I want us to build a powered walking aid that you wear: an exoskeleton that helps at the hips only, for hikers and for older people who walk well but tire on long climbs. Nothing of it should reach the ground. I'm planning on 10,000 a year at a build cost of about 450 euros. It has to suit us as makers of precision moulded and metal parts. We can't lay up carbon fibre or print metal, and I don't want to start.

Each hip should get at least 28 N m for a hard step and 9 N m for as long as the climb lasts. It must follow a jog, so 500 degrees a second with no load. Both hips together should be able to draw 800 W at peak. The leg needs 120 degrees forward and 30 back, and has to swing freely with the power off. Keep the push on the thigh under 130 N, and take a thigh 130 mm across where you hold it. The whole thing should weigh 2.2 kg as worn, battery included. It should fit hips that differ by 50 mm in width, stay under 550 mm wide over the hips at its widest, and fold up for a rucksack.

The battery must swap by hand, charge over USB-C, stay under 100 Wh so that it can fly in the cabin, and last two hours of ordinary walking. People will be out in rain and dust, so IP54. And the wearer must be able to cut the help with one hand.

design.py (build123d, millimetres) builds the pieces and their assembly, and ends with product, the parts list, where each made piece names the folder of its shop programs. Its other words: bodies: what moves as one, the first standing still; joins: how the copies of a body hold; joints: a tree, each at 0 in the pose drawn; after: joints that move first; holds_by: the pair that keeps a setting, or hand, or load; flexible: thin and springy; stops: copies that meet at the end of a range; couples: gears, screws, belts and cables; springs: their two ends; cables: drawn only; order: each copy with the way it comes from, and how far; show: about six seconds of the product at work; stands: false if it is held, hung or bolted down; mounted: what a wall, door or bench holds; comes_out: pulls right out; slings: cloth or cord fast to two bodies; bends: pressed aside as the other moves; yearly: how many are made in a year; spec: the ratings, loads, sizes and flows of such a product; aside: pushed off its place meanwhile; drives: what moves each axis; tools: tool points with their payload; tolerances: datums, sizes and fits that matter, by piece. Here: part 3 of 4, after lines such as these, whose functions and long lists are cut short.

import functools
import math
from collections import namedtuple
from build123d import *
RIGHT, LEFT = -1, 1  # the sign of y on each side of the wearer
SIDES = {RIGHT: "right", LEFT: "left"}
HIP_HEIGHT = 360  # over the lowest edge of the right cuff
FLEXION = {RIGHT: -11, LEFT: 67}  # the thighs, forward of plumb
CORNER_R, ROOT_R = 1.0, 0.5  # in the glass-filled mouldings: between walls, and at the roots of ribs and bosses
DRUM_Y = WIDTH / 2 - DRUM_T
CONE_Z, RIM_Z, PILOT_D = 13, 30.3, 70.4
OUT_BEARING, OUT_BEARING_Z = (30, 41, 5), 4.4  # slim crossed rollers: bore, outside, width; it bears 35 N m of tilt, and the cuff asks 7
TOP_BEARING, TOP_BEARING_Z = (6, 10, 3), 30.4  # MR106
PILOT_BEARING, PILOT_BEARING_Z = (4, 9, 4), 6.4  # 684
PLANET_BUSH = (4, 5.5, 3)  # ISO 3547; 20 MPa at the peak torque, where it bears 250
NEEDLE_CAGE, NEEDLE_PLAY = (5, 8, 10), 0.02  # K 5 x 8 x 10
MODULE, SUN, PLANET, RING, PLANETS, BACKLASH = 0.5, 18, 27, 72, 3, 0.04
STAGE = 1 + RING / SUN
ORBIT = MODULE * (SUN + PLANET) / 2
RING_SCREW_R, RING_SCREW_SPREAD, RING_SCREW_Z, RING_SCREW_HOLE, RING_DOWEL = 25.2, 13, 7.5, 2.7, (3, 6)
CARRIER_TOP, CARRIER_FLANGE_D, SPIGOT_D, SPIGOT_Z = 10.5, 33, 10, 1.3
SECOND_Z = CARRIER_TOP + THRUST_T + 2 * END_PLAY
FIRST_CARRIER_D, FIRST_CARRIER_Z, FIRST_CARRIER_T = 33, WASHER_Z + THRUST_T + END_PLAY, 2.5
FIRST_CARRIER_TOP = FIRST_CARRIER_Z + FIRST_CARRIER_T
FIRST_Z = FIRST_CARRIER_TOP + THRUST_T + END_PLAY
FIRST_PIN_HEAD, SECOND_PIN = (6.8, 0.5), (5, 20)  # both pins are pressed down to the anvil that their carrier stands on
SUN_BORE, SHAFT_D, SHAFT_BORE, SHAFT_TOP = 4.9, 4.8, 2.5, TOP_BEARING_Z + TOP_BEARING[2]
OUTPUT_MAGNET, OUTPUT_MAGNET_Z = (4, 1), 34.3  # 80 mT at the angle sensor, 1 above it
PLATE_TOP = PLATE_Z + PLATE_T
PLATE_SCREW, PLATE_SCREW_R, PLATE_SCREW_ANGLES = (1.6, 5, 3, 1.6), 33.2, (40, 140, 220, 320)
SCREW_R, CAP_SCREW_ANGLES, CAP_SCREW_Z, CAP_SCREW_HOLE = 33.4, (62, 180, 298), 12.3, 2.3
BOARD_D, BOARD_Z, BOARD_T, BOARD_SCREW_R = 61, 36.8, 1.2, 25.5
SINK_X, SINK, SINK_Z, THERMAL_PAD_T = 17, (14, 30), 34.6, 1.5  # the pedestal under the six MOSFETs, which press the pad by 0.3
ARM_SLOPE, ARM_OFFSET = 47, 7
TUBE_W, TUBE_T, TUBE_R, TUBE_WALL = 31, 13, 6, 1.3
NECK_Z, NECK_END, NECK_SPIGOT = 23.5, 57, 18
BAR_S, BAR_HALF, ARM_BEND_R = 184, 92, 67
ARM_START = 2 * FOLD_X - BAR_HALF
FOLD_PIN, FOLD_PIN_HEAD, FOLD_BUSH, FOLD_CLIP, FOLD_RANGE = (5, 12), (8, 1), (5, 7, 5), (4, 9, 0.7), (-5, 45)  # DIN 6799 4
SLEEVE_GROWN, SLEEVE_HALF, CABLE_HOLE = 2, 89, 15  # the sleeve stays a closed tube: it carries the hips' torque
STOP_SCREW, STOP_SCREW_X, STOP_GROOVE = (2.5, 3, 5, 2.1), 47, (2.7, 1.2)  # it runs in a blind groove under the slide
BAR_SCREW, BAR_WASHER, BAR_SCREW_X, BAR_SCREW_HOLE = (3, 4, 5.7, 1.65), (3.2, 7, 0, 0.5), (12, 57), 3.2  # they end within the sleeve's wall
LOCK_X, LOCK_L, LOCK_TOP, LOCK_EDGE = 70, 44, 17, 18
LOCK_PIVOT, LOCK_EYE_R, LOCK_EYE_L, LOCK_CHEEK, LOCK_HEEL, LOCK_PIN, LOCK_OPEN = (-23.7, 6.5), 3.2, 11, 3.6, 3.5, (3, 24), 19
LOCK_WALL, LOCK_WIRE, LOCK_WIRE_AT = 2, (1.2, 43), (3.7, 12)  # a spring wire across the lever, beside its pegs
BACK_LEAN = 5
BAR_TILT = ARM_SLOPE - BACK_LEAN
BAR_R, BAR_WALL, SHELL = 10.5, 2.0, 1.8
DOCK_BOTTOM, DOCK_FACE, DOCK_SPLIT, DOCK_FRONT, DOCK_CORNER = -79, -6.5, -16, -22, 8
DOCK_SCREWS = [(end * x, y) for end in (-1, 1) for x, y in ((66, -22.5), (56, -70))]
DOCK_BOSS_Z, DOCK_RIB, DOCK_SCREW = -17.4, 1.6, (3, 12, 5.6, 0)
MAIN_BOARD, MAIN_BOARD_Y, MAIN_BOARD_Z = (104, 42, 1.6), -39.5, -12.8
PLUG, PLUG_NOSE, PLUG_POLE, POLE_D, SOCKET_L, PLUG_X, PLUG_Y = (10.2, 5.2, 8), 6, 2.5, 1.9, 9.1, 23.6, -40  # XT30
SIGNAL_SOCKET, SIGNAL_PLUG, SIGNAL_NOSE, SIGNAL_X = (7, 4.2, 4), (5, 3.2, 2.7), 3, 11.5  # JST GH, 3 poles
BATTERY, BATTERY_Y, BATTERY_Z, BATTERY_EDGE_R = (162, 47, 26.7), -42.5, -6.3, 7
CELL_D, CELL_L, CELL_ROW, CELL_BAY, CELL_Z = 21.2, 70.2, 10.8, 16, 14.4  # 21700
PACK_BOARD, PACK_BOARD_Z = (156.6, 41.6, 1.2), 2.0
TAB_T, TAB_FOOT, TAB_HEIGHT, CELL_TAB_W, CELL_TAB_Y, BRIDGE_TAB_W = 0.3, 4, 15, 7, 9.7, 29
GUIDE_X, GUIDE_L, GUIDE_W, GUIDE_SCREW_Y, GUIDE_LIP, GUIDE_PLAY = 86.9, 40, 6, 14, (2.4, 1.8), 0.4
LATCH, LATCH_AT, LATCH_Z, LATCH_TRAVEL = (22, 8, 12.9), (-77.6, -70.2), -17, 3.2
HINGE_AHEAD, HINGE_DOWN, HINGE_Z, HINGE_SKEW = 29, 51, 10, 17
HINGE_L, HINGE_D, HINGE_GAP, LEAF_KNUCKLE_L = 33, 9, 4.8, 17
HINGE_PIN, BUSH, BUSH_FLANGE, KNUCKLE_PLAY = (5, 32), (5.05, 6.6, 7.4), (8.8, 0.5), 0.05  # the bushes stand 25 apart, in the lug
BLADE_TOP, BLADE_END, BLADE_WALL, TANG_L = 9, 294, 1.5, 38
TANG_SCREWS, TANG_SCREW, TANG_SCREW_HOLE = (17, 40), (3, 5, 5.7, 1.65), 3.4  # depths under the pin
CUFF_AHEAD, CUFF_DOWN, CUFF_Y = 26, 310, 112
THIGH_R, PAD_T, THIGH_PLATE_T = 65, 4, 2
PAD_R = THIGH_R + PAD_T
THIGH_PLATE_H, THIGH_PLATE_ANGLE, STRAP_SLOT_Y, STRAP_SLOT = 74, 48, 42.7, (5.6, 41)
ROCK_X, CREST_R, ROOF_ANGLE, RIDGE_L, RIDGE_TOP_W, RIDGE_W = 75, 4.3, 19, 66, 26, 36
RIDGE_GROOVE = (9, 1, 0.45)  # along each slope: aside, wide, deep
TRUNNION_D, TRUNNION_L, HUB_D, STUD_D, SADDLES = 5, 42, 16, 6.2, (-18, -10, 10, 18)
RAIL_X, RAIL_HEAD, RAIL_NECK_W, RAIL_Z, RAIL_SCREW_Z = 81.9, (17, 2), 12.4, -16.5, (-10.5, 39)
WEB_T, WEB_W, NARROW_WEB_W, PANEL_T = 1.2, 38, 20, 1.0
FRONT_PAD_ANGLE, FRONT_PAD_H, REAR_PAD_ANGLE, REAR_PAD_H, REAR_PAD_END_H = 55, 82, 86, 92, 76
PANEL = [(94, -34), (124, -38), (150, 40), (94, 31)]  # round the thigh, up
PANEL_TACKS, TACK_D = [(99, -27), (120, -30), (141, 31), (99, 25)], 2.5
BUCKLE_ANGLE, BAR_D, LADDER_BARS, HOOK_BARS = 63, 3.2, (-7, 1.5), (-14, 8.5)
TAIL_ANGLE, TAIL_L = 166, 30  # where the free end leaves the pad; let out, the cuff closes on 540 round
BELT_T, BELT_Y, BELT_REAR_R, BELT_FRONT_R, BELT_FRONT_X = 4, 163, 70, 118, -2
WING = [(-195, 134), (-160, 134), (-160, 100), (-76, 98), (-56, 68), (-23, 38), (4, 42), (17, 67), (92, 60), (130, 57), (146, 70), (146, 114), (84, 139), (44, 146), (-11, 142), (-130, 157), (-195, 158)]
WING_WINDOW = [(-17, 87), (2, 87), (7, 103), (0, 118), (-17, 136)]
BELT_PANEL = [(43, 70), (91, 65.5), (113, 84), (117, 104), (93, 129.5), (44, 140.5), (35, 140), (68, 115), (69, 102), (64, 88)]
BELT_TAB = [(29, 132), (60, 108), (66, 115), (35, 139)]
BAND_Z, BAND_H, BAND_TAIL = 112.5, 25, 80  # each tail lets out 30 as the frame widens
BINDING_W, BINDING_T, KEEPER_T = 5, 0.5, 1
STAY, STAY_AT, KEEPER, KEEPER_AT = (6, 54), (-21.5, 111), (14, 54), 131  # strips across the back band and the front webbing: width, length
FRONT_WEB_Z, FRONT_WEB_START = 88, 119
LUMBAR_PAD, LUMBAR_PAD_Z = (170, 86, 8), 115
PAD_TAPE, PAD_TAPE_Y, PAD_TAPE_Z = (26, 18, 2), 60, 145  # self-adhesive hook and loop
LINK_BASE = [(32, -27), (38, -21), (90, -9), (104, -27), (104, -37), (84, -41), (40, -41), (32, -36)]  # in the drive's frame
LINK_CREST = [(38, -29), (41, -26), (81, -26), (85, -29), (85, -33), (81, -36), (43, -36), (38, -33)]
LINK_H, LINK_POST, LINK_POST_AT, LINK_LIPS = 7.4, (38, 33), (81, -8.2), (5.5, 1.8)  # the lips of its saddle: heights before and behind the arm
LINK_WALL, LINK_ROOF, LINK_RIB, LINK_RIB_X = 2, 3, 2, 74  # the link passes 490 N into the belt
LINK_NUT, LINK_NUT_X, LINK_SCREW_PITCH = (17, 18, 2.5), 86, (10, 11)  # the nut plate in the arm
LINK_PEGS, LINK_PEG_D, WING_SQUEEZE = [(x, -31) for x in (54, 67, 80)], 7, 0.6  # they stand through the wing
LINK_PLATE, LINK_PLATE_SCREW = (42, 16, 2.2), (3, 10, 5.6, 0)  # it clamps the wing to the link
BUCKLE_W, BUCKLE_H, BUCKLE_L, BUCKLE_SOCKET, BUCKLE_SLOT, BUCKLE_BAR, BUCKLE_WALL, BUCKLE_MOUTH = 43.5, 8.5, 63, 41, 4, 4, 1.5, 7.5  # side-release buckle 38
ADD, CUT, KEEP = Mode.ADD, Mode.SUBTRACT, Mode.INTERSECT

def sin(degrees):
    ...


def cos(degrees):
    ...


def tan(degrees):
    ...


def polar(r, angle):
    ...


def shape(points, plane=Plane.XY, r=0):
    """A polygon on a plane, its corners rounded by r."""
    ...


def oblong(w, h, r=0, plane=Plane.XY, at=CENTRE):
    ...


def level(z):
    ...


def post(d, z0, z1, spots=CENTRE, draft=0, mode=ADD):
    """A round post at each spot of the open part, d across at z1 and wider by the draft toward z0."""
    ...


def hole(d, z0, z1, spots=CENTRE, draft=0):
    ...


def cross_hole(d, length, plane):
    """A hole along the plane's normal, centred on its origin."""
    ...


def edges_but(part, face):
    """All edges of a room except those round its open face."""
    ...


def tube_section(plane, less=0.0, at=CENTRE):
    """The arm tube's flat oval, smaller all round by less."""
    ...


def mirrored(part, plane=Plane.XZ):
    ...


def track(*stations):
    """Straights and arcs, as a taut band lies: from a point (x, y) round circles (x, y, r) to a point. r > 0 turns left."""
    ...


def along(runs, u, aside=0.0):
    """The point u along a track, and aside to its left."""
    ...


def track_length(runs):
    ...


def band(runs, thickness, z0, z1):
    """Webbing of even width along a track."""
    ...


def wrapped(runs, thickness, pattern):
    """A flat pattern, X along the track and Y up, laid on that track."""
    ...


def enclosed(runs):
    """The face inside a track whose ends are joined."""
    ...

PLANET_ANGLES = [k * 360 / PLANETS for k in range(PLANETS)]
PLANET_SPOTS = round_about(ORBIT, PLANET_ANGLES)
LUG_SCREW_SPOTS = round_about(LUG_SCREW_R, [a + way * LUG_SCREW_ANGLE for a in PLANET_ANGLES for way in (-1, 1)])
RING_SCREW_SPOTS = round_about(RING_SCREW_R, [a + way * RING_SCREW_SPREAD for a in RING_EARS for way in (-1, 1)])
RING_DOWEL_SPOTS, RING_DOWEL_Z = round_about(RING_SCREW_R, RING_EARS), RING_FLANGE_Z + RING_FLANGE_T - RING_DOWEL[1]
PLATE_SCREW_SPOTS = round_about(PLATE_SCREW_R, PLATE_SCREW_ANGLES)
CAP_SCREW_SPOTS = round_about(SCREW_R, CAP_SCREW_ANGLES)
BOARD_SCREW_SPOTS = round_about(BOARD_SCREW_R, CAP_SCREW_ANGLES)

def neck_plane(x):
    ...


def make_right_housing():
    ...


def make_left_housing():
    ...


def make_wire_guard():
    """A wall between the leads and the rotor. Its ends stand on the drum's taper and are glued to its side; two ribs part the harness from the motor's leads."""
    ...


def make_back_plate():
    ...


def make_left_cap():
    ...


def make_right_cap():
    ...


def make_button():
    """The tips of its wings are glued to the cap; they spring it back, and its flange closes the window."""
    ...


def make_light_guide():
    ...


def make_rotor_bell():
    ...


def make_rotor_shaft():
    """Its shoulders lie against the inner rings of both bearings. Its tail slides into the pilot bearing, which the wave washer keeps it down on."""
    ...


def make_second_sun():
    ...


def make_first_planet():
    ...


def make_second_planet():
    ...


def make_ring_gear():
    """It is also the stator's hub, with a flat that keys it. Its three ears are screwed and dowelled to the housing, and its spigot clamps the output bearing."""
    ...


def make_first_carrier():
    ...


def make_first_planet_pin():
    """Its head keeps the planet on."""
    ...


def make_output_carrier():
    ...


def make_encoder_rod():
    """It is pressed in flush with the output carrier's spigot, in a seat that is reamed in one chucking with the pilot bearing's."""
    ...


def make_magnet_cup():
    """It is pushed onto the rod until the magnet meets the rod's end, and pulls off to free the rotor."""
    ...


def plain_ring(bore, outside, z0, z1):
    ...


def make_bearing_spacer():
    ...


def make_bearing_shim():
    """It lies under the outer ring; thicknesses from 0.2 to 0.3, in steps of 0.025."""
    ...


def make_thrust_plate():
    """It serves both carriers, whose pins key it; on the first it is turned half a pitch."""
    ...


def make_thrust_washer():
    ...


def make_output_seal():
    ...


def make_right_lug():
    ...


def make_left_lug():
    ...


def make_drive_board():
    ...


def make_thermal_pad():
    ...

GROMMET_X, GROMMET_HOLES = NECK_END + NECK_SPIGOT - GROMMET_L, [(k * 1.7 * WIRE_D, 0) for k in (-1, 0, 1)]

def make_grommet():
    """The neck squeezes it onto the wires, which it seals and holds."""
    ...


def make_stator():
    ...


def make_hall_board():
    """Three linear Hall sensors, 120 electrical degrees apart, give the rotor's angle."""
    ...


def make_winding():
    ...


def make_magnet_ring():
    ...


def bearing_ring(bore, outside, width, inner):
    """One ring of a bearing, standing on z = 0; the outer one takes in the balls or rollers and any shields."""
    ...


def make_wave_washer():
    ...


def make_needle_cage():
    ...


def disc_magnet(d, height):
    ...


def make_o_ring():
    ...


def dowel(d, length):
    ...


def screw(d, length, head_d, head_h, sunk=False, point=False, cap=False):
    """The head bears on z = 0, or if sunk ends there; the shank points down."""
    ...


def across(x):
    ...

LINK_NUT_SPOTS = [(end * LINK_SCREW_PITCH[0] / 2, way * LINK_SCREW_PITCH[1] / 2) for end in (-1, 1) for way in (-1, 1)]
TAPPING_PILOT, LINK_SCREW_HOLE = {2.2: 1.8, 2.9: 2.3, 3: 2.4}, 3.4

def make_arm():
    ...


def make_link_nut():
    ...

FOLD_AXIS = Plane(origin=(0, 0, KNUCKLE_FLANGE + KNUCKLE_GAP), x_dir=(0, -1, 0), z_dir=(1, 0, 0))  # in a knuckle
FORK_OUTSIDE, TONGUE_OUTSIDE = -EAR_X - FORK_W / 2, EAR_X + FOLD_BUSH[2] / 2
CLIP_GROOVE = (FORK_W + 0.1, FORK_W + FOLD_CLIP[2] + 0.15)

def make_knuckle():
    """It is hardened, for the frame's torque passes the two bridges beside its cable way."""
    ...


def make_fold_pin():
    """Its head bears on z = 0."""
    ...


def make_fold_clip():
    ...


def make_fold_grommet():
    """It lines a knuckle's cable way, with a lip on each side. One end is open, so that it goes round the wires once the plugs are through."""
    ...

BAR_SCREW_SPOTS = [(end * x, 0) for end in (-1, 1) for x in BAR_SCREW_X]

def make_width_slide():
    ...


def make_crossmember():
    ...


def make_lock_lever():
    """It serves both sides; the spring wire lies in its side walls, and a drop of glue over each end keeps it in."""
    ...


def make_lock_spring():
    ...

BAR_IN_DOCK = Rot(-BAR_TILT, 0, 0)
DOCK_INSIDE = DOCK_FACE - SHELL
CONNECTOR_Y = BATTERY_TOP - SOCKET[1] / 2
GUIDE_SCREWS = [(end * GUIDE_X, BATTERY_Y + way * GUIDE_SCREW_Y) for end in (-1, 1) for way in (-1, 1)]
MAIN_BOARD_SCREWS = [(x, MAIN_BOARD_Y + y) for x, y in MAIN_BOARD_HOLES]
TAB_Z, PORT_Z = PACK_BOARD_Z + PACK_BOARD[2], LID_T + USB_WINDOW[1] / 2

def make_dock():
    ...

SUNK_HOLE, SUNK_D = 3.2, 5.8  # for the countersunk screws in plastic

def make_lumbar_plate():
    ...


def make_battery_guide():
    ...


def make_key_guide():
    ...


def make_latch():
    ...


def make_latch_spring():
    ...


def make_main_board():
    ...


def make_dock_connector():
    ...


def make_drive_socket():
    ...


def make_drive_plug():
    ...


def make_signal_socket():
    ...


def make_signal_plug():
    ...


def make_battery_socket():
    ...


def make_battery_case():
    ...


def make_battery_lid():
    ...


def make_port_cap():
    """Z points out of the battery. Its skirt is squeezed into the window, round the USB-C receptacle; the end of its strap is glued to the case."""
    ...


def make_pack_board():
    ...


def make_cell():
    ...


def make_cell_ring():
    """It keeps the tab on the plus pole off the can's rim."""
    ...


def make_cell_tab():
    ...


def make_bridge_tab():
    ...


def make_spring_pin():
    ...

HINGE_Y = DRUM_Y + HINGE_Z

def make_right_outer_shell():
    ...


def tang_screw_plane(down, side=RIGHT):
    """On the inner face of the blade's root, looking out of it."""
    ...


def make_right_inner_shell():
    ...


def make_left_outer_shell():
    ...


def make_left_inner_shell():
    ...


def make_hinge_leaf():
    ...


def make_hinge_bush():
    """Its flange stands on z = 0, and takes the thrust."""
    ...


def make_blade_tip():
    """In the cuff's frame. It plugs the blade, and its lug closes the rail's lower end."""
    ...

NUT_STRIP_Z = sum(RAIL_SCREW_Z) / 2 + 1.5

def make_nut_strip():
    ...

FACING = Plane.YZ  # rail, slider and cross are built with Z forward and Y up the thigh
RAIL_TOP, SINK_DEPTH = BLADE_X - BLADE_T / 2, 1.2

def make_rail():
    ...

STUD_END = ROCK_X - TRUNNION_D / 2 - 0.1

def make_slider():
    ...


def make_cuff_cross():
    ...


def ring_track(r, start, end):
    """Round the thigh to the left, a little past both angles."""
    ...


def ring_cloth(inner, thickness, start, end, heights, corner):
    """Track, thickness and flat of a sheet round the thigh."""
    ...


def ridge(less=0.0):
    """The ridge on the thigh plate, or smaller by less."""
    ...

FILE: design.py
def make_thigh_plate():
    with BuildPart() as plate:
        add(wrapped(*ring_cloth(PAD_R, THIGH_PLATE_T, -THIGH_PLATE_ANGLE, THIGH_PLATE_ANGLE, (THIGH_PLATE_H + 2, THIGH_PLATE_H - 4, THIGH_PLATE_H + 2), 11)))
        with BuildPart():
            add(ridge())
            hole(2 * PAD_R + THIGH_PLATE_T, -RIDGE_L, RIDGE_L)
        face = plate.faces().filter_by(GeomType.CYLINDER).sort_by_distance((PAD_R + THIGH_PLATE_T, 0, RIDGE_L))[0]
        fillet(face.inner_wires()[0].edges(), CORNER_R)
        with BuildPart(mode=CUT) as room:
            add(ridge(CREST_R - TRUNNION_D / 2 - 0.05))
            fillet(edges_but(room, room.faces().sort_by(Axis.X)[0]), CORNER_R)
            with BuildPart(mode=CUT):  # saddles for the cross's trunnions
                extrude(oblong(RIDGE_W + 8, 1.2, 0, across(ROCK_X - 3), [(0, z) for z in SADDLES]), 10, taper=-0.6)
                extrude(enclosed(track((ROCK_X - 4, -TRUNNION_D / 2 - 0.15), (ROCK_X, 0, TRUNNION_D / 2 + 0.05), (ROCK_X - 4, TRUNNION_D / 2 + 0.15))), RIDGE_L, dir=(0, 0, 1), both=True, mode=CUT)
        extrude(oblong(HUB_D + 4, HUB_D + 0.4, 0, across(ROCK_X - 2)), 10, mode=CUT)
        groove_y, groove_w, deep = RIDGE_GROOVE
        groove_x = ROCK_X + CREST_R / cos(ROOF_ANGLE) - groove_y * tan(ROOF_ANGLE) - deep
        extrude(oblong(2, groove_w, deep, at=[(groove_x + 1, way * groove_y) for way in (-1, 1)]), RIDGE_L, both=True, mode=CUT)
        extrude(oblong(*STRAP_SLOT, 1, across(40), [(way * STRAP_SLOT_Y, 0) for way in (-1, 1)]), 30, mode=CUT)
    return plate.part


def sheet(cloth):
    with BuildPart() as piece:
        add(wrapped(*cloth))
    return piece.part


def front_pad_cloth():
    return ring_cloth(THIGH_R, PAD_T, -FRONT_PAD_ANGLE, FRONT_PAD_ANGLE, (FRONT_PAD_H, FRONT_PAD_H - 6, FRONT_PAD_H), 14)


def rear_pad_cloth(inner=THIGH_R, thickness=PAD_T):
    return ring_cloth(inner, thickness, REAR_PAD_ANGLE, 360 - REAR_PAD_ANGLE, (REAR_PAD_END_H, REAR_PAD_H, REAR_PAD_H - 4, REAR_PAD_H, REAR_PAD_END_H), 13)


def edging(flat):
    """The rim of a flat pattern that a binding covers."""
    with BuildSketch() as rim:
        add(flat)
        add(offset(flat, -BINDING_W, mode=Mode.PRIVATE), mode=CUT)
    return rim.sketch


def pad_binding_cloth():
    runs, thickness, flat = rear_pad_cloth(PAD_R, BINDING_T)
    return runs, thickness, edging(flat)


def pad_panel_cloth(tacked=False):
    r, angles = TAIL_R + (WEB_T + PANEL_T) / 2, [angle for angle, _ in PANEL]
    flat = lambda points: [(5 + r * math.radians(angle - min(angles)), z) for angle, z in points]
    with BuildSketch() as pattern:
        add(shape(flat(PANEL), r=2.5))
        if tacked:
            with Locations(*flat(PANEL_TACKS)):
                Circle(TACK_D / 2, mode=CUT)
    return ring_track(r, min(angles), max(angles)), PANEL_T, pattern.sketch


def make_front_pad():
    return sheet(front_pad_cloth())


def make_rear_pad():
    return sheet(rear_pad_cloth())


def make_pad_binding():
    return sheet(pad_binding_cloth())


def make_left_pad_panel():
    """It is tacked to the pad at its corners, and keeps the strap's free end under it."""
    with BuildPart() as panel:
        add(wrapped(*pad_panel_cloth()))
        for angle, z in PANEL_TACKS:
            cross_hole(TACK_D, 6 * PANEL_T, Plane(origin=(*polar(TAIL_R, angle), z), z_dir=polar(1, angle)))
    return panel.part


def make_right_pad_panel():
    return mirrored(make_left_pad_panel())


WRAP_R = (BAR_D + WEB_T) / 2
STRAP_R = PAD_R + WEB_T / 2
TAIL_R = STRAP_R + WEB_T + 0.05


def buckle_plane(way):
    """A thigh buckle's place: X rearward along the strap, Z outward. way: -1 outside the right thigh, 1 inside."""
    angle = way * BUCKLE_ANGLE
    return Plane(origin=polar(STRAP_R + WRAP_R + 0.05, angle), x_dir=polar(1, angle + way * 90), z_dir=polar(1, angle))


def buckle_bar(way, x):
    return tuple(buckle_plane(way).from_local_coords((x, 0, 0)))[:2]


def loop_track(way, bar_x):
    """A sewn loop through a slot of the thigh plate and round a buckle's bar."""
    r, slot = PAD_R + THIGH_PLATE_T + WEB_T / 2, math.degrees(math.asin((STRAP_SLOT_Y + STRAP_SLOT[0] / 2) / (PAD_R + THIGH_PLATE_T)))
    edge, bar = [(*polar(PAD_R + 1.85, way * angle), way * 2.55) for angle in (THIGH_PLATE_ANGLE + 0.5, slot + 0.8)]
    stations = polar(r + 0.15, way * (slot + 2.5)), (*buckle_bar(way, bar_x), way * WRAP_R), *[edge][:way > 0], bar
    lap = along(track(*stations[:2], (0, 0)), 6, -way * (WEB_T + 0.05))
    return track(*stations, (lap.X, lap.Y))


def webbing(runs, width, thickness=WEB_T):
    with BuildPart() as strap:
        add(band(runs, thickness, -width / 2, width / 2))
    return strap.part


def make_outer_loop():
    return webbing(loop_track(-1, LADDER_BARS[0]), WEB_W)


def make_inner_loop():
    return webbing(loop_track(1, HOOK_BARS[0]), NARROW_WEB_W)


def strap_track():
    """From the free end along the pad to the ladder buckle, back round the thigh, and through the hook."""
    free = Vector(*polar(TAIL_R, -TAIL_ANGLE)) + Vector(*polar(TAIL_L, -TAIL_ANGLE - 90))
    return track((free.X, free.Y), (0, 0, TAIL_R), (*buckle_bar(-1, LADDER_BARS[1]), WRAP_R), (0, 0, -STRAP_R), (*buckle_bar(1, HOOK_BARS[1]), WRAP_R), polar(TAIL_R + 0.25, BUCKLE_ANGLE + 20))


def strap_pattern():
    """Full width from the ladder buckle round the thigh, narrow at the hook."""
    runs = strap_track()
    narrow = runs[-3].u - 14
    upper = [(0, WEB_W / 2), (narrow - 14, WEB_W / 2), (narrow, NARROW_WEB_W / 2), (track_length(runs), NARROW_WEB_W / 2)]
    return [(u, -z) for u, z in upper] + upper[::-1]


def make_thigh_strap():
    runs = strap_track()
    (wide, _), (narrow, _) = strap_pattern()[1:3]
    with BuildPart() as strap:
        add(band(runs, WEB_T, -WEB_W / 2, WEB_W / 2))
        start, end = along(runs, wide), along(runs, narrow)
        side, run = Plane(origin=start, x_dir=end - start, z_dir=(end - start).cross(Vector(0, 0, 1))), (end - start).length
        for way in (-1, 1):
            extrude(shape([(0, way * WEB_W / 2), (run, way * NARROW_WEB_W / 2), (60, way * NARROW_WEB_W / 2), (60, way * WEB_W), (0, way * WEB_W)], side), 14, both=True, mode=CUT)
    return strap.part


def strap_buckle(outline, width, bars, decks):
    """A frame for webbing of that width: round bars that it wraps, and decks that it passes under."""
    under = WRAP_R + WEB_T / 2 + 0.1
    with BuildPart() as buckle:
        extrude(shape(outline, level(-BAR_D / 2), 3), under + 1.8 + BAR_D / 2)
        extrude(oblong(60, width + 1, 0, level(-BAR_D)), BAR_D + under, mode=CUT)
        for x0, x1 in zip(decks[::2], decks[1::2]):
            extrude(oblong(x1 - x0, width + 1, 0, at=[((x0 + x1) / 2, 0)]), 10, mode=CUT)
        with BuildSketch(Plane.XZ):
            with Locations(*[(x, 0) for x in bars]):
                Circle(BAR_D / 2)
        extrude(amount=width / 2 + 1, both=True)
    return buckle.part


def make_ladder_buckle():
    with BuildPart() as buckle:
        add(strap_buckle([(-17, -22), (10, -22), (19, -15), (19, 15), (10, 22), (-17, 22)], WEB_W, LADDER_BARS, (-13, 7)))
        with BuildSketch(level(WRAP_R + WEB_T / 2 + 1)):  # grip ribs on the tab
            for way in (-1, 1):
                with Locations((13, way * 13), (13, way * 6)):
                    SlotOverall(7, 1.4, rotation=-way * 38)
        extrude(amount=1.6)
    return buckle.part


def make_hook_buckle():
    return strap_buckle([(-17, -12.5), (-4, -15.5), (16, -13.5), (16, 13.5), (-4, 15.5), (-17, 12.5)], NARROW_WEB_W, HOOK_BARS, (-20, -10, 4.5, 12.5))


def make_hook_release():
    with BuildPart() as release:
        extrude(oblong(7, 19, 3.4, level(WRAP_R + WEB_T / 2 + 1.9), [(-2, 0)]), 1.6)
        post(4, WRAP_R + 3, WRAP_R + 4.6, [(-2, -5.5), (-2, 5.5)])
    return release.part


# ---------------------------------------------------------------- belt: X forward, Z up the back, from the hip axis

BAR_X, BAR_Z = tuple(Vector(*polar(BAR_S, 180 - BAR_TILT)) + Vector(*polar(ARM_OFFSET, 90 - BAR_TILT)))[:2]
BELT_BACK = BAR_X - DOCK_FRONT + WEB_T + BELT_T / 2


def belt_rounds(out=0.0):
    """The belt's two curves on the right side, out from its middle layer."""
    return (BELT_BACK + BELT_REAR_R, BELT_REAR_R - BELT_Y, BELT_REAR_R + out), (BELT_FRONT_X, BELT_FRONT_R - BELT_Y, BELT_FRONT_R + out)


def belt_cloth(outline, thickness, out, corner, window=None, holes=()):
    """Track, thickness and flat of a layer of the belt; outlines are measured on its outer face."""
    runs = track((BELT_BACK - out, 0), *belt_rounds(out), (BELT_FRONT_X + BELT_FRONT_R + out, 0))
    place = lambda points: [(runs[3].u + u * (BELT_FRONT_R + out) / (BELT_FRONT_R + BELT_T / 2), z) for u, z in points]
    with BuildSketch() as flat:
        add(shape(place(outline), r=corner))
        if window:
            add(shape(place(window), r=3), mode=CUT)
        if holes:
            with Locations(*place(holes)):
                Circle(LINK_PEG_D / 2 + 0.2, mode=CUT)
    return runs, thickness, flat.sketch


def wing_cloth():
    """It is punched for the link's pegs."""
    pegs = [Vector(x, y).rotate(Axis.Z, 180 - BAR_TILT) for x, y in LINK_PEGS]
    return belt_cloth(WING, BELT_T, 0, 9, WING_WINDOW, [(peg.X - BELT_FRONT_X, peg.Y) for peg in pegs])


def wing_binding_cloth():
    """It ends under the lumbar plate and at the link."""
    runs, thickness, flat = belt_cloth(WING, BINDING_T, (BELT_T + BINDING_T) / 2, 9)
    box, front, low, high = flat.bounding_box(), runs[3].u + 30, 54, BAND_Z + BAND_H
    with BuildSketch() as strip:
        add(edging(flat))
        Polygon((box.min.X, 0), (front, 0), (front, low), (runs[3].u, low), (runs[3].u, high), (runs[1].u, high), (runs[1].u, box.max.Y), (box.min.X, box.max.Y), align=None, mode=CUT)
    return runs, thickness, strip.sketch


def belt_panel_cloth():
    return belt_cloth(BELT_PANEL, PANEL_T, (BELT_T + PANEL_T) / 2, 1.5)


def belt_tab_cloth():
    return belt_cloth(BELT_TAB, 1.5, (BELT_T + 1.5) / 2, 1)


@functools.cache
def make_right_wing():
    return sheet(wing_cloth())


def make_left_wing():
    return mirrored(make_right_wing())


@functools.cache
def make_right_wing_binding():
    return sheet(wing_binding_cloth())


def make_left_wing_binding():
    return mirrored(make_right_wing_binding())


def bridge_track(length, span, rise):
    """A strip that lies on Y = 0, and rises over webbing that is span wide."""
    r, low = 1.6 * KEEPER_T, KEEPER_T / 2
    half = [(span / 2 - 0.3, low + rise - r, -r), (span / 2 + 2 * r + 0.3, low + r, r), (length / 2, low)]
    return track(*[(-x, *rest) for x, *rest in half[::-1]], *half)


def stay_track():
    return bridge_track(STAY[1], BAND_H + 2, WEB_T)


def keeper_track():
    return bridge_track(KEEPER[1], WEB_W + 1, 2 * WEB_T + 0.05)


def make_window_stay():
    return webbing(stay_track(), STAY[0], KEEPER_T)


def make_webbing_keeper():
    return webbing(keeper_track(), KEEPER[0], KEEPER_T)


def make_right_belt_panel():
    return sheet(belt_panel_cloth())


def make_left_belt_panel():
    return mirrored(make_right_belt_panel())


def make_right_belt_tab():
    return sheet(belt_tab_cloth())


def make_left_belt_tab():
    return mirrored(make_right_belt_tab())


WEB_OUT = (BELT_T + WEB_T) / 2
BUCKLE_WRAP_R = 3.6
BUCKLE_X = BELT_FRONT_X + BELT_FRONT_R + WEB_OUT + BUCKLE_WRAP_R


def back_band_track():
    """It lies on the lumbar plate, in its loops. Each end goes through a wing's window, and lies back on its lining."""
    x, y, r = belt_rounds(WEB_OUT)[0]
    window, inner = BELT_FRONT_X + WING_WINDOW[0][0] + 0.4, r - 2 * WEB_OUT
    angle = -90 - math.degrees((BAND_TAIL - (window - x) - 2) / inner)
    end = Vector(x, y) + Vector(*polar(inner, angle)) + Vector(*polar(2, angle - 90))
    right = [(x, y, r), (window, -BELT_Y, WEB_OUT), (x, y, -inner), (end.X, end.Y)]
    return track(*[(a, -b, *turn_) for a, b, *turn_ in right[::-1]], *right)


def make_back_band():
    return webbing(back_band_track(), BAND_H)


def front_web_track():
    x, y, r = belt_rounds(WEB_OUT)[1]
    on_belt = lambda u, out: Vector(x, y) + Vector(*polar(r + out, math.degrees(u / r) - 90))
    start = on_belt(FRONT_WEB_START + 2, 0) - Vector(*polar(2, math.degrees((FRONT_WEB_START + 2) / r)))
    end = on_belt(FRONT_WEB_START + 4, WEB_T + 0.05) - Vector(*polar(2, math.degrees((FRONT_WEB_START + 4) / r)))  # each free end lets out 65
    return track(tuple(start)[:2], (x, y, r), (BUCKLE_X, (BUCKLE_BAR - BUCKLE_L) / 2, -BUCKLE_WRAP_R), (x, y, -r - WEB_T - 0.05), tuple(end)[:2])


def make_front_webbing():
    return webbing(front_web_track(), WEB_W)


def make_lumbar_pad():
    with BuildPart() as pad:
        extrude(oblong(*LUMBAR_PAD[:2], 18), LUMBAR_PAD[2])
    return pad.part


def make_pad_tape():
    with BuildPart() as tape:
        extrude(oblong(*PAD_TAPE[:2], 3), PAD_TAPE[2])
    return tape.part


LINK_Z, LINK_TOP = BELT_Y + BELT_T / 2 - DRUM_Y, NECK_Z - TUBE_T / 2
LINK_PEG_Z = LINK_Z - BELT_T + WING_SQUEEZE
LINK_SCREWS = [(LINK_NUT_X + x, y - ARM_OFFSET) for x, y in LINK_NUT_SPOTS]


def link_pod(less=0.0):
    """The faceted pod on the belt, or smaller by less."""
    rows = [(LINK_BASE, 0, less), (LINK_BASE, LINK_WALL - 0.9 * less, less + 0.04), (LINK_CREST, LINK_H - less, 0.04 + 0.4 * less)]
    with BuildPart() as pod:
        loft([offset(shape(outline, level(LINK_Z + up)), -inset, kind=Kind.INTERSECTION, mode=Mode.PRIVATE) for outline, up, inset in rows], ruled=True)
    return pod.part


def link_post(top, less=0.0):
    with BuildPart() as body:
        extrude(oblong(LINK_POST[0] - 2 * less, LINK_POST[1] - 2 * less, 5 - less, level(LINK_Z), [LINK_POST_AT]), top - LINK_Z, taper=0.6)
    return body.part


@functools.cache
def make_right_belt_link():
    """A closed post with a saddle for the arm, and a ribbed pod beside it. Both are open toward the belt."""
    front, rear = (LINK_TOP + lip for lip in LINK_LIPS)
    (first, row), (last, _) = LINK_PEGS[0], LINK_PEGS[-1]
    above_belt = lambda room: room.edges().filter_by_position(Axis.Z, LINK_Z + 0.5, LINK_TOP)
    with BuildPart() as link:
        add(link_pod())
        add(link_post(front))
        fillet(link.edges(Select.NEW).filter_by_position(Axis.Z, LINK_Z + LINK_WALL, LINK_TOP), CORNER_R)
        extrude(tube_section(neck_plane(NECK_END), -0.02), 2 * LINK_POST[0], mode=CUT)
        extrude(oblong(2 * LINK_POST[0], TUBE_W, 0, level(rear), [(LINK_POST_AT[0], TUBE_W / 2 - ARM_OFFSET)]), TUBE_T, mode=CUT)
        with BuildPart(mode=CUT) as post_room:
            add(link_post(LINK_TOP - LINK_ROOF, LINK_WALL))
            extrude(oblong(LINK_RIB / 2, 2 * LINK_POST[1], 0, level(LINK_Z), [(LINK_RIB_X, -ARM_OFFSET)]), LINK_TOP - LINK_Z, taper=-0.5, mode=CUT)
            fillet(above_belt(post_room), CORNER_R)
        with BuildPart(mode=CUT) as pod_room:
            add(link_pod(LINK_WALL))
            add(link_post(front), mode=CUT)
            extrude(oblong(LINK_RIB, LINK_POST[1], 0, level(LINK_Z), LINK_PEGS), LINK_H, taper=-0.5, mode=CUT)
            extrude(oblong(last - first, LINK_RIB, 0, level(LINK_Z), [((first + last) / 2, row)]), LINK_H, taper=-0.5, mode=CUT)
            fillet(above_belt(pod_room), ROOT_R)
        post(LINK_PEG_D, LINK_Z + LINK_H - LINK_WALL / 2, LINK_PEG_Z, LINK_PEGS, 0.5)
        hole(TAPPING_PILOT[3] - 0.1, LINK_PEG_Z, LINK_Z + LINK_H - LINK_WALL, LINK_PEGS, 0.6)
        hole(LINK_SCREW_HOLE, LINK_TOP - LINK_ROOF, LINK_TOP, LINK_SCREWS)
    return link.part


def make_link_plate():
    """It lies against the wearer, and so is smooth."""
    length, width, thick = LINK_PLATE
    with BuildPart() as plate:
        with BuildSketch():
            SlotOverall(length, width)
        extrude(amount=thick)
        fillet(plate.edges().group_by(Axis.Z)[-1], 1.2)
        with Locations(*[(x - LINK_PEGS[1][0], 0, thick) for x, _ in LINK_PEGS]):
            CounterSinkHole(SUNK_HOLE / 2, SUNK_D / 2, thick, 90)
    return plate.part


def make_left_belt_link():
    return mirrored(make_right_belt_link())


BUCKLE_DEEP = BUCKLE_SOCKET - 1.6 * BUCKLE_BAR - BUCKLE_SLOT


def make_buckle_socket():
    h, free = BUCKLE_H, BUCKLE_DEEP - BUCKLE_MOUTH
    with BuildPart() as socket:
        with BuildSketch():
            with Locations((-BUCKLE_SOCKET / 2, 0)):
                RectangleRounded(BUCKLE_SOCKET, BUCKLE_W, 0.1 * BUCKLE_W)
            with Locations(*[(-BUCKLE_MOUTH - 0.45 * free, way * 0.62 * BUCKLE_W) for way in (-1, 1)]):  # finger bays
                Ellipse(0.42 * free, 0.27 * BUCKLE_W, mode=CUT)
        extrude(amount=h)
        extrude(shape([(0, 0), (0, h), (-0.7 * BUCKLE_DEEP, h), (-BUCKLE_SOCKET, 0.72 * h), (-BUCKLE_SOCKET, 0.28 * h), (-0.7 * BUCKLE_DEEP, 0)], Plane.XZ), BUCKLE_W, both=True, mode=KEEP)
        extrude(oblong(BUCKLE_DEEP, 0.84 * BUCKLE_W, 0, level(BUCKLE_WALL), [(-BUCKLE_DEEP / 2, 0)]), h - 2 * BUCKLE_WALL, mode=CUT)
        extrude(oblong(0.86 * free, BUCKLE_W + 1, 0, level(BUCKLE_WALL), [(-BUCKLE_MOUTH - 0.43 * free, 0)]), h - 2 * BUCKLE_WALL, mode=CUT)
        extrude(oblong(BUCKLE_SLOT, WEB_W + 1, at=[(BUCKLE_BAR + BUCKLE_SLOT / 2 - BUCKLE_SOCKET, 0)]), h, mode=CUT)
    return socket.part


def make_buckle_plug():
    h, tip, base, arm, thick = BUCKLE_H, BUCKLE_DEEP - 1, BUCKLE_L - BUCKLE_SOCKET, 0.42 * BUCKLE_W - 0.2, 0.09 * BUCKLE_W
    prong = [(1, arm - thick), (1, arm), (-BUCKLE_MOUTH - 0.2, arm), (-BUCKLE_MOUTH - 0.2, BUCKLE_W / 2), (-18, 0.47 * BUCKLE_W), (-tip, 0.24 * BUCKLE_W), (-tip, 0.17 * BUCKLE_W), (-18, arm - thick)]
    with BuildPart() as plug:
        for outline in (prong, [(x, -y) for x, y in prong], [(1, -2.6), (1, 2.6), (-0.8 * tip, 2.6), (-0.8 * tip, -2.6)]):
            extrude(shape(outline, level(BUCKLE_WALL + 0.2)), h - 2 * BUCKLE_WALL - 0.4)
        extrude(shape([(0.1, 0), (0.1, h), (0.2 * base, h), (base, 0.7 * h), (base, 0.3 * h), (0.2 * base, 0)], Plane.XZ), BUCKLE_W / 2, both=True)
        extrude(oblong(BUCKLE_SLOT, WEB_W + 1, at=[(base - BUCKLE_BAR - BUCKLE_SLOT / 2 - k * (BUCKLE_BAR + BUCKLE_SLOT), 0) for k in (0, 1)]), h, mode=CUT)
    return plug.part


# ---------------------------------------------------------------- places

def frame(origin, x_dir, z_dir):
    return Plane(origin=origin, x_dir=x_dir, z_dir=z_dir).location


HIP = Pos(0, 0, HIP_HEIGHT)
BELT = HIP * Rot(0, BACK_LEAN, 0)
DOCK = BELT * frame((BAR_X, 0, BAR_Z), (0, -1, 0), (-1, 0, 0))
BAR = DOCK * BAR_IN_DOCK
PACK = DOCK * Pos(0, BATTERY_Y, BATTERY_Z)
FLIP = Rot(180, 0, 0)
END = {RIGHT: BAR, LEFT: BAR * Rot(0, 0, 180)}
LOCK = {s: BAR * Pos(-s * LOCK_X, 0, 0) for s in SIDES}
DRIVE = {s: HIP * frame((0, s * DRUM_Y, 0), (-cos(ARM_SLOPE), 0, sin(ARM_SLOPE)), (0, s, 0)) for s in SIDES}
TURNED = {s: s * (180 - ARM_SLOPE - FLEXION[s] - HINGE_SKEW) for s in SIDES}  # the output, in its drive
OUTPUT = {s: DRIVE[s] * Rot(0, 0, TURNED[s]) for s in SIDES}
FIRST = {s: DRIVE[s] * Rot(0, 0, STAGE * TURNED[s]) for s in SIDES}
ROTOR = {s: DRIVE[s] * Rot(0, 0, STAGE ** 2 * TURNED[s]) for s in SIDES}
SECOND_PLANETS = {s: [OUTPUT[s] * Rot(0, 0, a) * Pos(ORBIT, 0, SECOND_Z) * Rot(0, 0, -RING / PLANET * TURNED[s]) for a in PLANET_ANGLES] for s in SIDES}
FIRST_PLANETS = {s: [FIRST[s] * Rot(0, 0, a) * Pos(ORBIT, 0, FIRST_Z) * Rot(0, 0, -RING / PLANET * STAGE * TURNED[s]) for a in PLANET_ANGLES] for s in SIDES}
HINGE = {s: HIP * Rot(0, -FLEXION[s] - HINGE_SKEW, 0) * Pos(HINGE_AHEAD, s * HINGE_Y, -HINGE_DOWN) for s in SIDES}
CUFF = {s: HIP * Rot(0, -FLEXION[s], 0) * Pos(CUFF_AHEAD, s * CUFF_Y, -CUFF_DOWN) for s in SIDES}
STRAPS = {RIGHT: CUFF[RIGHT], LEFT: CUFF[LEFT] * FLIP}
FRONT = {s: CUFF[s] * FACING.location for s in SIDES}
BUCKLE = BELT * frame((BUCKLE_X - BUCKLE_H / 2, BUCKLE_SOCKET - BUCKLE_L / 2, FRONT_WEB_Z), (0, 1, 0), (1, 0, 0))
PLUGS = {s: DOCK * frame((s * PLUG_X, PLUG_Y, MAIN_BOARD_Z - MAIN_BOARD[2] - PLUG[1] / 2), (1, 0, 0), (0, 1, 0)) for s in SIDES}  # the harnesses cross
SIGNAL_PLUGS = {s: DOCK * frame((s * SIGNAL_X, PLUG_Y, MAIN_BOARD_Z - MAIN_BOARD[2] - SIGNAL_SOCKET[1] / 2), (1, 0, 0), (0, 1, 0)) for s in SIDES}
INNER_PANEL = {s: Pos(*polar(0.1 - WEB_T, -s * (PANEL[0][0] + PANEL[2][0]) / 2)) for s in SIDES}  # it has no free end under it
ALONG_X = Rot(0, 90, 0)
WASHER = (3.2, 9, 0, 0.8)  # ISO 7093 M3


def both(places, *inner):
    """The places on the right and then on the left, each with those given within it."""
    return [places[s] * p for s in SIDES for p in inner or [Pos()]]


def on_wing(s, u, z):
    """On a wing's outer face, u along the belt: X up, Y outward."""
    r = BELT_FRONT_R + BELT_T / 2
    angle = math.degrees(max(u, 0) / r)
    return BELT * frame((BELT_FRONT_X + min(u, 0) + r * sin(angle), s * (BELT_Y - BELT_FRONT_R + r * cos(angle)), z), (0, 0, 1), (-s * cos(angle), sin(angle), 0))


def at(spots, z):
    return [Pos(x, y, z) for x, y in spots]


def copies(places, piece):
    return [place * piece for place in places]


CELL_PLACES = [PACK * Pos(end * (CELL_BAY + CELL_L) / 2 + row * CELL_L / 2, row * CELL_ROW, CELL_Z) * Rot(0, -90 * row, 0) for row in (1, -1) for end in (-1, 1)]
KNUCKLES = both(END, frame((BAR_HALF, 0, 0), (0, 1, 0), (1, 0, 0)), frame((ARM_START, 0, 0), (0, -1, 0), (-1, 0, 0)))


if __name__ == "__main__":
    assembly = Compound(children=[
        DOCK * make_dock(),  # Dock-1
        DOCK * make_lumbar_plate(),  # Lumbar plate-1
        *copies([DOCK * p * FLIP for p in at(DOCK_SCREWS, DOCK_FRONT + 0.1)], screw(*DOCK_SCREW, sunk=True)),  # Dock screw
        BAR * make_crossmember(),  # Crossmember-1
        *copies([BAR * p for p in at(BAR_SCREW_SPOTS, BAR_R)], plain_ring(*BAR_WASHER)),  # Bar washer
        *copies([BAR * p for p in at(BAR_SCREW_SPOTS, BAR_R + BAR_WASHER[3])], screw(*BAR_SCREW)),  # Bar screw
        *copies(both(END, Pos(STOP_SCREW_X, 0, -TUBE_T / 2 - SLEEVE_GROWN) * FLIP), screw(*STOP_SCREW)),  # Stop screw
        *copies(both(LOCK), make_lock_lever()),  # Lock lever
        *copies(both(LOCK, Pos(-LOCK_WIRE[1] / 2, *LOCK_WIRE_AT) * ALONG_X), make_lock_spring()),  # Lock spring
        *copies(both(LOCK, Pos(-LOCK_PIN[1] / 2, *LOCK_PIVOT) * ALONG_X), make_spring_pin()),  # Lock pin
        DOCK * Pos(-GUIDE_X, BATTERY_Y, DOCK_FACE) * make_battery_guide(),  # Battery guide-1
        DOCK * Pos(GUIDE_X, BATTERY_Y, DOCK_FACE) * make_key_guide(),  # Key guide-1
        *copies([DOCK * p * FLIP for p in at(GUIDE_SCREWS, DOCK_INSIDE)], screw(2.2, 6.5, 4.2, 1.8, point=True)),  # Guide screw
        DOCK * Pos(*LATCH_AT, LATCH_Z) * make_latch(),  # Latch-1
        DOCK * Pos(*LATCH_AT, DOCK_FRONT + SHELL) * make_latch_spring(),  # Latch spring-1
        DOCK * Pos(0, MAIN_BOARD_Y, MAIN_BOARD_Z) * Rot(0, 180, 0) * make_main_board(),  # Main board-1
        *copies([DOCK * p * FLIP for p in at(MAIN_BOARD_SCREWS, MAIN_BOARD_Z - MAIN_BOARD[2])], screw(2.2, 6.5, 4.2, 1.8, point=True)),  # Main board screw
        DOCK * Pos(0, CONNECTOR_Y - 0.5, DOCK_FACE) * make_dock_connector(),  # Dock connector-1
        *copies(both(PLUGS), make_drive_socket()),  # Drive socket
        *copies(both(PLUGS), make_drive_plug()),  # Drive plug
        *copies(both(SIGNAL_PLUGS), make_signal_socket()),  # Signal socket
        *copies(both(SIGNAL_PLUGS), make_signal_plug()),  # Signal plug
        PACK * make_battery_case(),  # Battery case-1
        PACK * make_battery_lid(),  # Battery lid-1
        PACK * frame((0, -BATTERY[1] / 2, PORT_Z), (1, 0, 0), (0, -1, 0)) * make_port_cap(),  # Port cap-1
        PACK * Pos(0, 0, PACK_BOARD_Z) * make_pack_board(),  # Pack board-1
        PACK * Pos(0, CONNECTOR_Y - BATTERY_Y, 0) * make_battery_socket(),  # Battery socket-1
        *copies(CELL_PLACES, make_cell()),  # Cell
        *copies(CELL_PLACES, make_cell_ring()),  # Cell ring
        *copies([PACK * frame((end * (CELL_BAY - TAB_T) / 2, row * CELL_TAB_Y, TAB_Z), (end, 0, 0), (0, -end, 0)) for row in (1, -1) for end in (-1, 1)], make_cell_tab()),  # Cell tab
        *copies([PACK * frame((end * ((CELL_BAY + TAB_T) / 2 + CELL_L), 0, TAB_Z), (end, 0, 0), (0, -end, 0)) for end in (-1, 1)], make_bridge_tab()),  # Bridge tab
        *copies(both(END), make_width_slide()),  # Width slide
        *copies(KNUCKLES, make_knuckle()),  # Knuckle
        *copies(KNUCKLES, make_fold_grommet()),  # Fold grommet
        *copies([p * FOLD_AXIS.offset(TONGUE_OUTSIDE - FOLD_BUSH[2]).location for p in KNUCKLES], plain_ring(FOLD_BUSH[0] + 0.04, FOLD_BUSH[1], 0, FOLD_BUSH[2])),  # Fold bush
        *copies([p * FOLD_AXIS.offset(FORK_OUTSIDE).location for p in KNUCKLES], make_fold_pin()),  # Fold pin
        *copies([p * FOLD_AXIS.offset(FORK_OUTSIDE + CLIP_GROOVE[0] + 0.02).location for p in KNUCKLES], make_fold_clip()),  # Fold clip
        *copies(both(END), make_arm()),  # Arm
        *copies([DRIVE[s] * Pos(LINK_NUT_X, s * ARM_OFFSET, LINK_TOP + TUBE_WALL) for s in SIDES], make_link_nut()),  # Link nut
        DRIVE[RIGHT] * make_right_belt_link(),  # Right belt link-1
        DRIVE[LEFT] * make_left_belt_link(),  # Left belt link-1
        *copies([DRIVE[s] * Pos(x, -s * y, LINK_TOP - LINK_ROOF) * FLIP for s in SIDES for x, y in LINK_SCREWS], plain_ring(*WASHER)),  # Link washer
        *copies([DRIVE[s] * Pos(x, -s * y, LINK_TOP - LINK_ROOF - WASHER[3]) * FLIP for s in SIDES for x, y in LINK_SCREWS], screw(3, 8, 5.6, 2.4)),  # Link screw
        *copies([DRIVE[s] * Pos(x, -s * y, LINK_PEG_Z) * FLIP for s in SIDES for x, y in LINK_PEGS[1:2]], make_link_plate()),  # Link plate

        *copies([DRIVE[s] * Pos(x, -s * y, LINK_PEG_Z - LINK_PLATE[2] + 0.1) * FLIP for s in SIDES for x, y in LINK_PEGS], screw(*LINK_PLATE_SCREW, sunk=True)),  # Link plate screw
        DRIVE[RIGHT] * make_right_housing(),  # Right housing-1
        DRIVE[LEFT] * make_left_housing(),  # Left housing-1
        *copies([DRIVE[s] * frame((GROMMET_X, s * ARM_OFFSET, NECK_Z), (0, 1, 0), (1, 0, 0)) for s in SIDES], make_grommet()),  # Grommet
        *copies(both(DRIVE), make_bearing_shim()),  # Bearing shim
        *copies(both(DRIVE, Pos(0, 0, OUT_BEARING_Z)), bearing_ring(*OUT_BEARING, False)),  # Output bearing outer ring
        *copies(both(DRIVE, Pos(0, 0, OUT_BEARING_Z)), bearing_ring(*OUT_BEARING, True)),  # Output bearing inner ring
        *copies(both(DRIVE), make_bearing_spacer()),  # Bearing spacer
        *copies(both(DRIVE), make_output_seal()),  # Output seal
        *copies(both(DRIVE), make_ring_gear()),  # Ring gear
        *copies(both(DRIVE, *at(RING_DOWEL_SPOTS, RING_DOWEL_Z)), dowel(*RING_DOWEL)),  # Ring dowel
        *copies(both(DRIVE, *[p * FLIP for p in at(RING_SCREW_SPOTS, RING_SCREW_Z)]), screw(2.5, 5, 4.5, 2.5, cap=True)),  # Ring screw
        *copies(both(DRIVE), make_stator()),  # Stator
        *copies(both(DRIVE), make_winding()),  # Winding
        *copies(both(DRIVE), make_hall_board()),  # Hall board
        *copies(both(DRIVE), make_wire_guard()),  # Wire guard
        *copies(both(OUTPUT), make_output_carrier()),  # Output carrier
        *copies(both(OUTPUT, *at(PLANET_SPOTS, SECOND_Z + NEEDLE_CAGE[2] - SECOND_PIN[1])), dowel(*SECOND_PIN)),  # Second planet pin
        *copies([p for s in SIDES for p in (OUTPUT[s] * Pos(0, 0, CARRIER_TOP), FIRST[s] * Pos(0, 0, FIRST_CARRIER_TOP) * Rot(0, 0, 180 / PLANETS))], make_thrust_plate()),  # Thrust plate
        *copies(both(FIRST), make_thrust_washer()),  # Thrust washer
        *copies(SECOND_PLANETS[RIGHT] + SECOND_PLANETS[LEFT], make_needle_cage()),  # Needle cage
        *copies(SECOND_PLANETS[RIGHT] + SECOND_PLANETS[LEFT], make_second_planet()),  # Second planet
        *copies(both(OUTPUT), make_encoder_rod()),  # Encoder rod
        *copies(both(OUTPUT), make_magnet_cup()),  # Magnet cup
        *copies(both(OUTPUT, Pos(0, 0, OUTPUT_MAGNET_Z)), disc_magnet(*OUTPUT_MAGNET)),  # Output magnet
        *copies(both(OUTPUT, Pos(0, 0, PILOT_BEARING_Z)), bearing_ring(*PILOT_BEARING, False)),  # Pilot bearing outer ring
        *copies(both(OUTPUT, Pos(0, 0, PILOT_BEARING_Z)), bearing_ring(*PILOT_BEARING, True)),  # Pilot bearing inner ring
        OUTPUT[RIGHT] * make_right_lug(),  # Right lug-1
        OUTPUT[LEFT] * make_left_lug(),  # Left lug-1
        *copies(both(OUTPUT, *[p * FLIP for p in at(LUG_SCREW_SPOTS, 0.04)]), screw(3, 10, 6.72, 0, sunk=True)),  # Lug screw
        *copies(both(FIRST), make_second_sun()),  # Second sun
        *copies(both(FIRST), make_first_carrier()),  # First carrier
        *copies(both(FIRST, *at(PLANET_SPOTS, FIRST_CARRIER_Z)), make_first_planet_pin()),  # First planet pin
        *copies(FIRST_PLANETS[RIGHT] + FIRST_PLANETS[LEFT], plain_ring(PLANET_BUSH[0] + 0.04, PLANET_BUSH[1], 0, PLANET_BUSH[2])),  # Planet bush
        *copies(FIRST_PLANETS[RIGHT] + FIRST_PLANETS[LEFT], make_first_planet()),  # First planet
        *copies(both(ROTOR), make_rotor_shaft()),  # Rotor shaft
        *copies(both(ROTOR), make_rotor_bell()),  # Rotor bell
        *copies(both(ROTOR), make_magnet_ring()),  # Magnet ring
        *copies(both(DRIVE, Pos(0, 0, TOP_BEARING_Z)), bearing_ring(*TOP_BEARING, False)),  # Top bearing outer ring
        *copies(both(DRIVE, Pos(0, 0, TOP_BEARING_Z)), bearing_ring(*TOP_BEARING, True)),  # Top bearing inner ring
        *copies(both(DRIVE, Pos(0, 0, SHAFT_TOP)), make_wave_washer()),  # Wave washer
        *copies(both(DRIVE), make_back_plate()),  # Back plate
        *copies(both(DRIVE, *at(PLATE_SCREW_SPOTS, PLATE_TOP)), screw(*PLATE_SCREW, cap=True)),  # Plate screw
        *copies(both(DRIVE, *at(BOARD_SCREW_SPOTS, BOARD_Z + BOARD_T)), screw(2, 5, 4, 1.6)),  # Drive screw
        *copies(both(DRIVE, Pos(SINK_X, 0, SINK_Z)), make_thermal_pad()),  # Thermal pad
        *copies(both(DRIVE, Pos(0, 0, BOARD_Z + BOARD_T) * FLIP), make_drive_board()),  # Drive board
        *copies(both(DRIVE, Pos(0, 0, (RIM_Z + PLATE_TOP) / 2)), make_o_ring()),  # Cap seal
        DRIVE[RIGHT] * make_right_cap(),  # Right cap-1
        DRIVE[LEFT] * make_left_cap(),  # Left cap-1
        DRIVE[RIGHT] * make_button(),  # Button-1
        DRIVE[RIGHT] * make_light_guide(),  # Light guide-1
        *copies(both(DRIVE, *[p * FLIP for p in at(CAP_SCREW_SPOTS, CAP_SCREW_Z)]), screw(2.2, 25, 4.2, 1.8, point=True)),  # Cap screw
        *copies(both(HINGE, Pos(-HINGE_PIN[1] / 2, 0, 0) * ALONG_X), dowel(*HINGE_PIN)),  # Hinge pin
        *copies(both(HINGE), make_hinge_leaf()),  # Hinge leaf
        *copies(both(HINGE, *[Pos(end * (LEAF_KNUCKLE_L / 2 + KNUCKLE_PLAY), 0, 0) * Rot(0, end * 90, 0) for end in (-1, 1)]), make_hinge_bush()),  # Hinge bush
        *copies([HINGE[s] * tang_screw_plane(down, s).location for s in SIDES for down in TANG_SCREWS], screw(*TANG_SCREW)),  # Tang screw
        HINGE[RIGHT] * make_right_outer_shell(),  # Right outer shell-1
        HINGE[RIGHT] * make_right_inner_shell(),  # Right inner shell-1
        HINGE[LEFT] * make_left_outer_shell(),  # Left outer shell-1
        HINGE[LEFT] * make_left_inner_shell(),  # Left inner shell-1
        *copies(both(FRONT, Pos(0, NUT_STRIP_Z, RAIL_TOP + BLADE_WALL)), make_nut_strip()),  # Nut strip
        *copies(both(CUFF), make_blade_tip()),  # Blade tip
        *copies(both(FRONT), make_rail()),  # Rail
        *copies(both(FRONT, *[Pos(0, z, RAIL_X + SINK_DEPTH) * FLIP for z in RAIL_SCREW_Z]), screw(2.5, 8, 5.6, 0, sunk=True)),  # Rail screw
        *copies(both(FRONT), make_slider()),  # Slider
        *copies(both(FRONT), make_cuff_cross()),  # Cuff cross
        *copies(both(FRONT, Pos(0, 0, STUD_END) * FLIP), plain_ring(*WASHER)),  # Swivel washer
        *copies(both(FRONT, Pos(0, 0, STUD_END - WASHER[3]) * FLIP), screw(2.9, 9.5, 5.5, 2.4, point=True)),  # Swivel screw
        *copies(both(CUFF), make_thigh_plate()),  # Thigh plate
        *copies(both(CUFF), make_front_pad()),  # Front pad
        *copies(both(CUFF), make_rear_pad()),  # Rear pad
        *copies(both(CUFF), make_pad_binding()),  # Pad binding
        *copies([CUFF[RIGHT], CUFF[LEFT] * INNER_PANEL[LEFT]], make_right_pad_panel()),  # Right pad panel
        *copies([CUFF[RIGHT] * INNER_PANEL[RIGHT], CUFF[LEFT]], make_left_pad_panel()),  # Left pad panel
        *copies(both(STRAPS), make_outer_loop()),  # Outer loop
        *copies(both(STRAPS), make_inner_loop()),  # Inner loop
        *copies(both(STRAPS), make_thigh_strap()),  # Thigh strap
        *copies(both(STRAPS, buckle_plane(-1).location), make_ladder_buckle()),  # Ladder buckle
        *copies(both(STRAPS, buckle_plane(1).location), make_hook_buckle()),  # Hook buckle
        *copies(both(STRAPS, buckle_plane(1).location), make_hook_release()),  # Hook release
        BELT * Pos(0, 0, BAND_Z) * make_back_band(),  # Back band-1
        *copies([BELT * frame((BELT_BACK + BELT_T / 2, s * PAD_TAPE_Y, PAD_TAPE_Z), (0, 1, 0), (1, 0, 0)) for s in SIDES], make_pad_tape()),  # Pad tape
        BELT * frame((BELT_BACK + BELT_T / 2 + PAD_TAPE[2], 0, LUMBAR_PAD_Z), (0, 1, 0), (1, 0, 0)) * make_lumbar_pad(),  # Lumbar pad-1
        BELT * make_right_wing(),  # Right wing-1
        BELT * make_left_wing(),  # Left wing-1
        BELT * make_right_wing_binding(),  # Right wing binding-1
        BELT * make_left_wing_binding(),  # Left wing binding-1
        *copies([on_wing(s, *STAY_AT) for s in SIDES], make_window_stay()),  # Window stay
        *copies([on_wing(s, KEEPER_AT, FRONT_WEB_Z) for s in SIDES], make_webbing_keeper()),  # Webbing keeper
        BELT * make_right_belt_panel(),  # Right belt panel-1
        BELT * make_left_belt_panel(),  # Left belt panel-1
        BELT * make_right_belt_tab(),  # Right belt tab-1
        BELT * make_left_belt_tab(),  # Left belt tab-1
        *copies([BELT * Pos(0, 0, FRONT_WEB_Z) * p for p in (Pos(), FLIP)], make_front_webbing()),  # Front webbing
        BUCKLE * make_buckle_socket(),  # Buckle socket-1
        BUCKLE * make_buckle_plug(),  # Buckle plug-1
    ])


# ---------------------------------------------------------------- product

def point(place, x=0, y=0, z=0):
    return [round(v, 3) for v in (place * Pos(x, y, z)).position]


def way(place, x=0, y=0, z=0):
    return [round(v, 6) for v in ((place * Pos(x, y, z)).position - place.position).normalized()]


def some(name, count, first=1):
    return [f"{name}-{k}" for k in range(first, first + count)]


def handed(*names):
    return [f"{side.title()} {name}" for name in names for side in SIDES.values()]


def put(what, place=None, x=0, y=0, z=0, travel=60):
    names = [what] if isinstance(what, str) else what
    return {"put": names, "from": way(place, x, y, z), "travel": travel} if place else {"put": names}


def threaded(*names):
    # webbing is threaded; pads and panels are laid on and sewn
    return [{"put": [name], "in_place": "threaded"} for name in names]


def group(name, *steps):
    return {"group": name, "steps": list(steps)}


def hinge(name, on, moves, place, axis, **more):
    return {"name": name, "type": "hinge", "on": on, "moves": moves, "at": point(place), "axis": way(place, *axis), **more}


def wire(d, finish, *stations):
    return {"d": d, "finish": finish, "through": [[body, point(place, *spot), way(place, *heading)] for body, place, spot, heading in stations]}
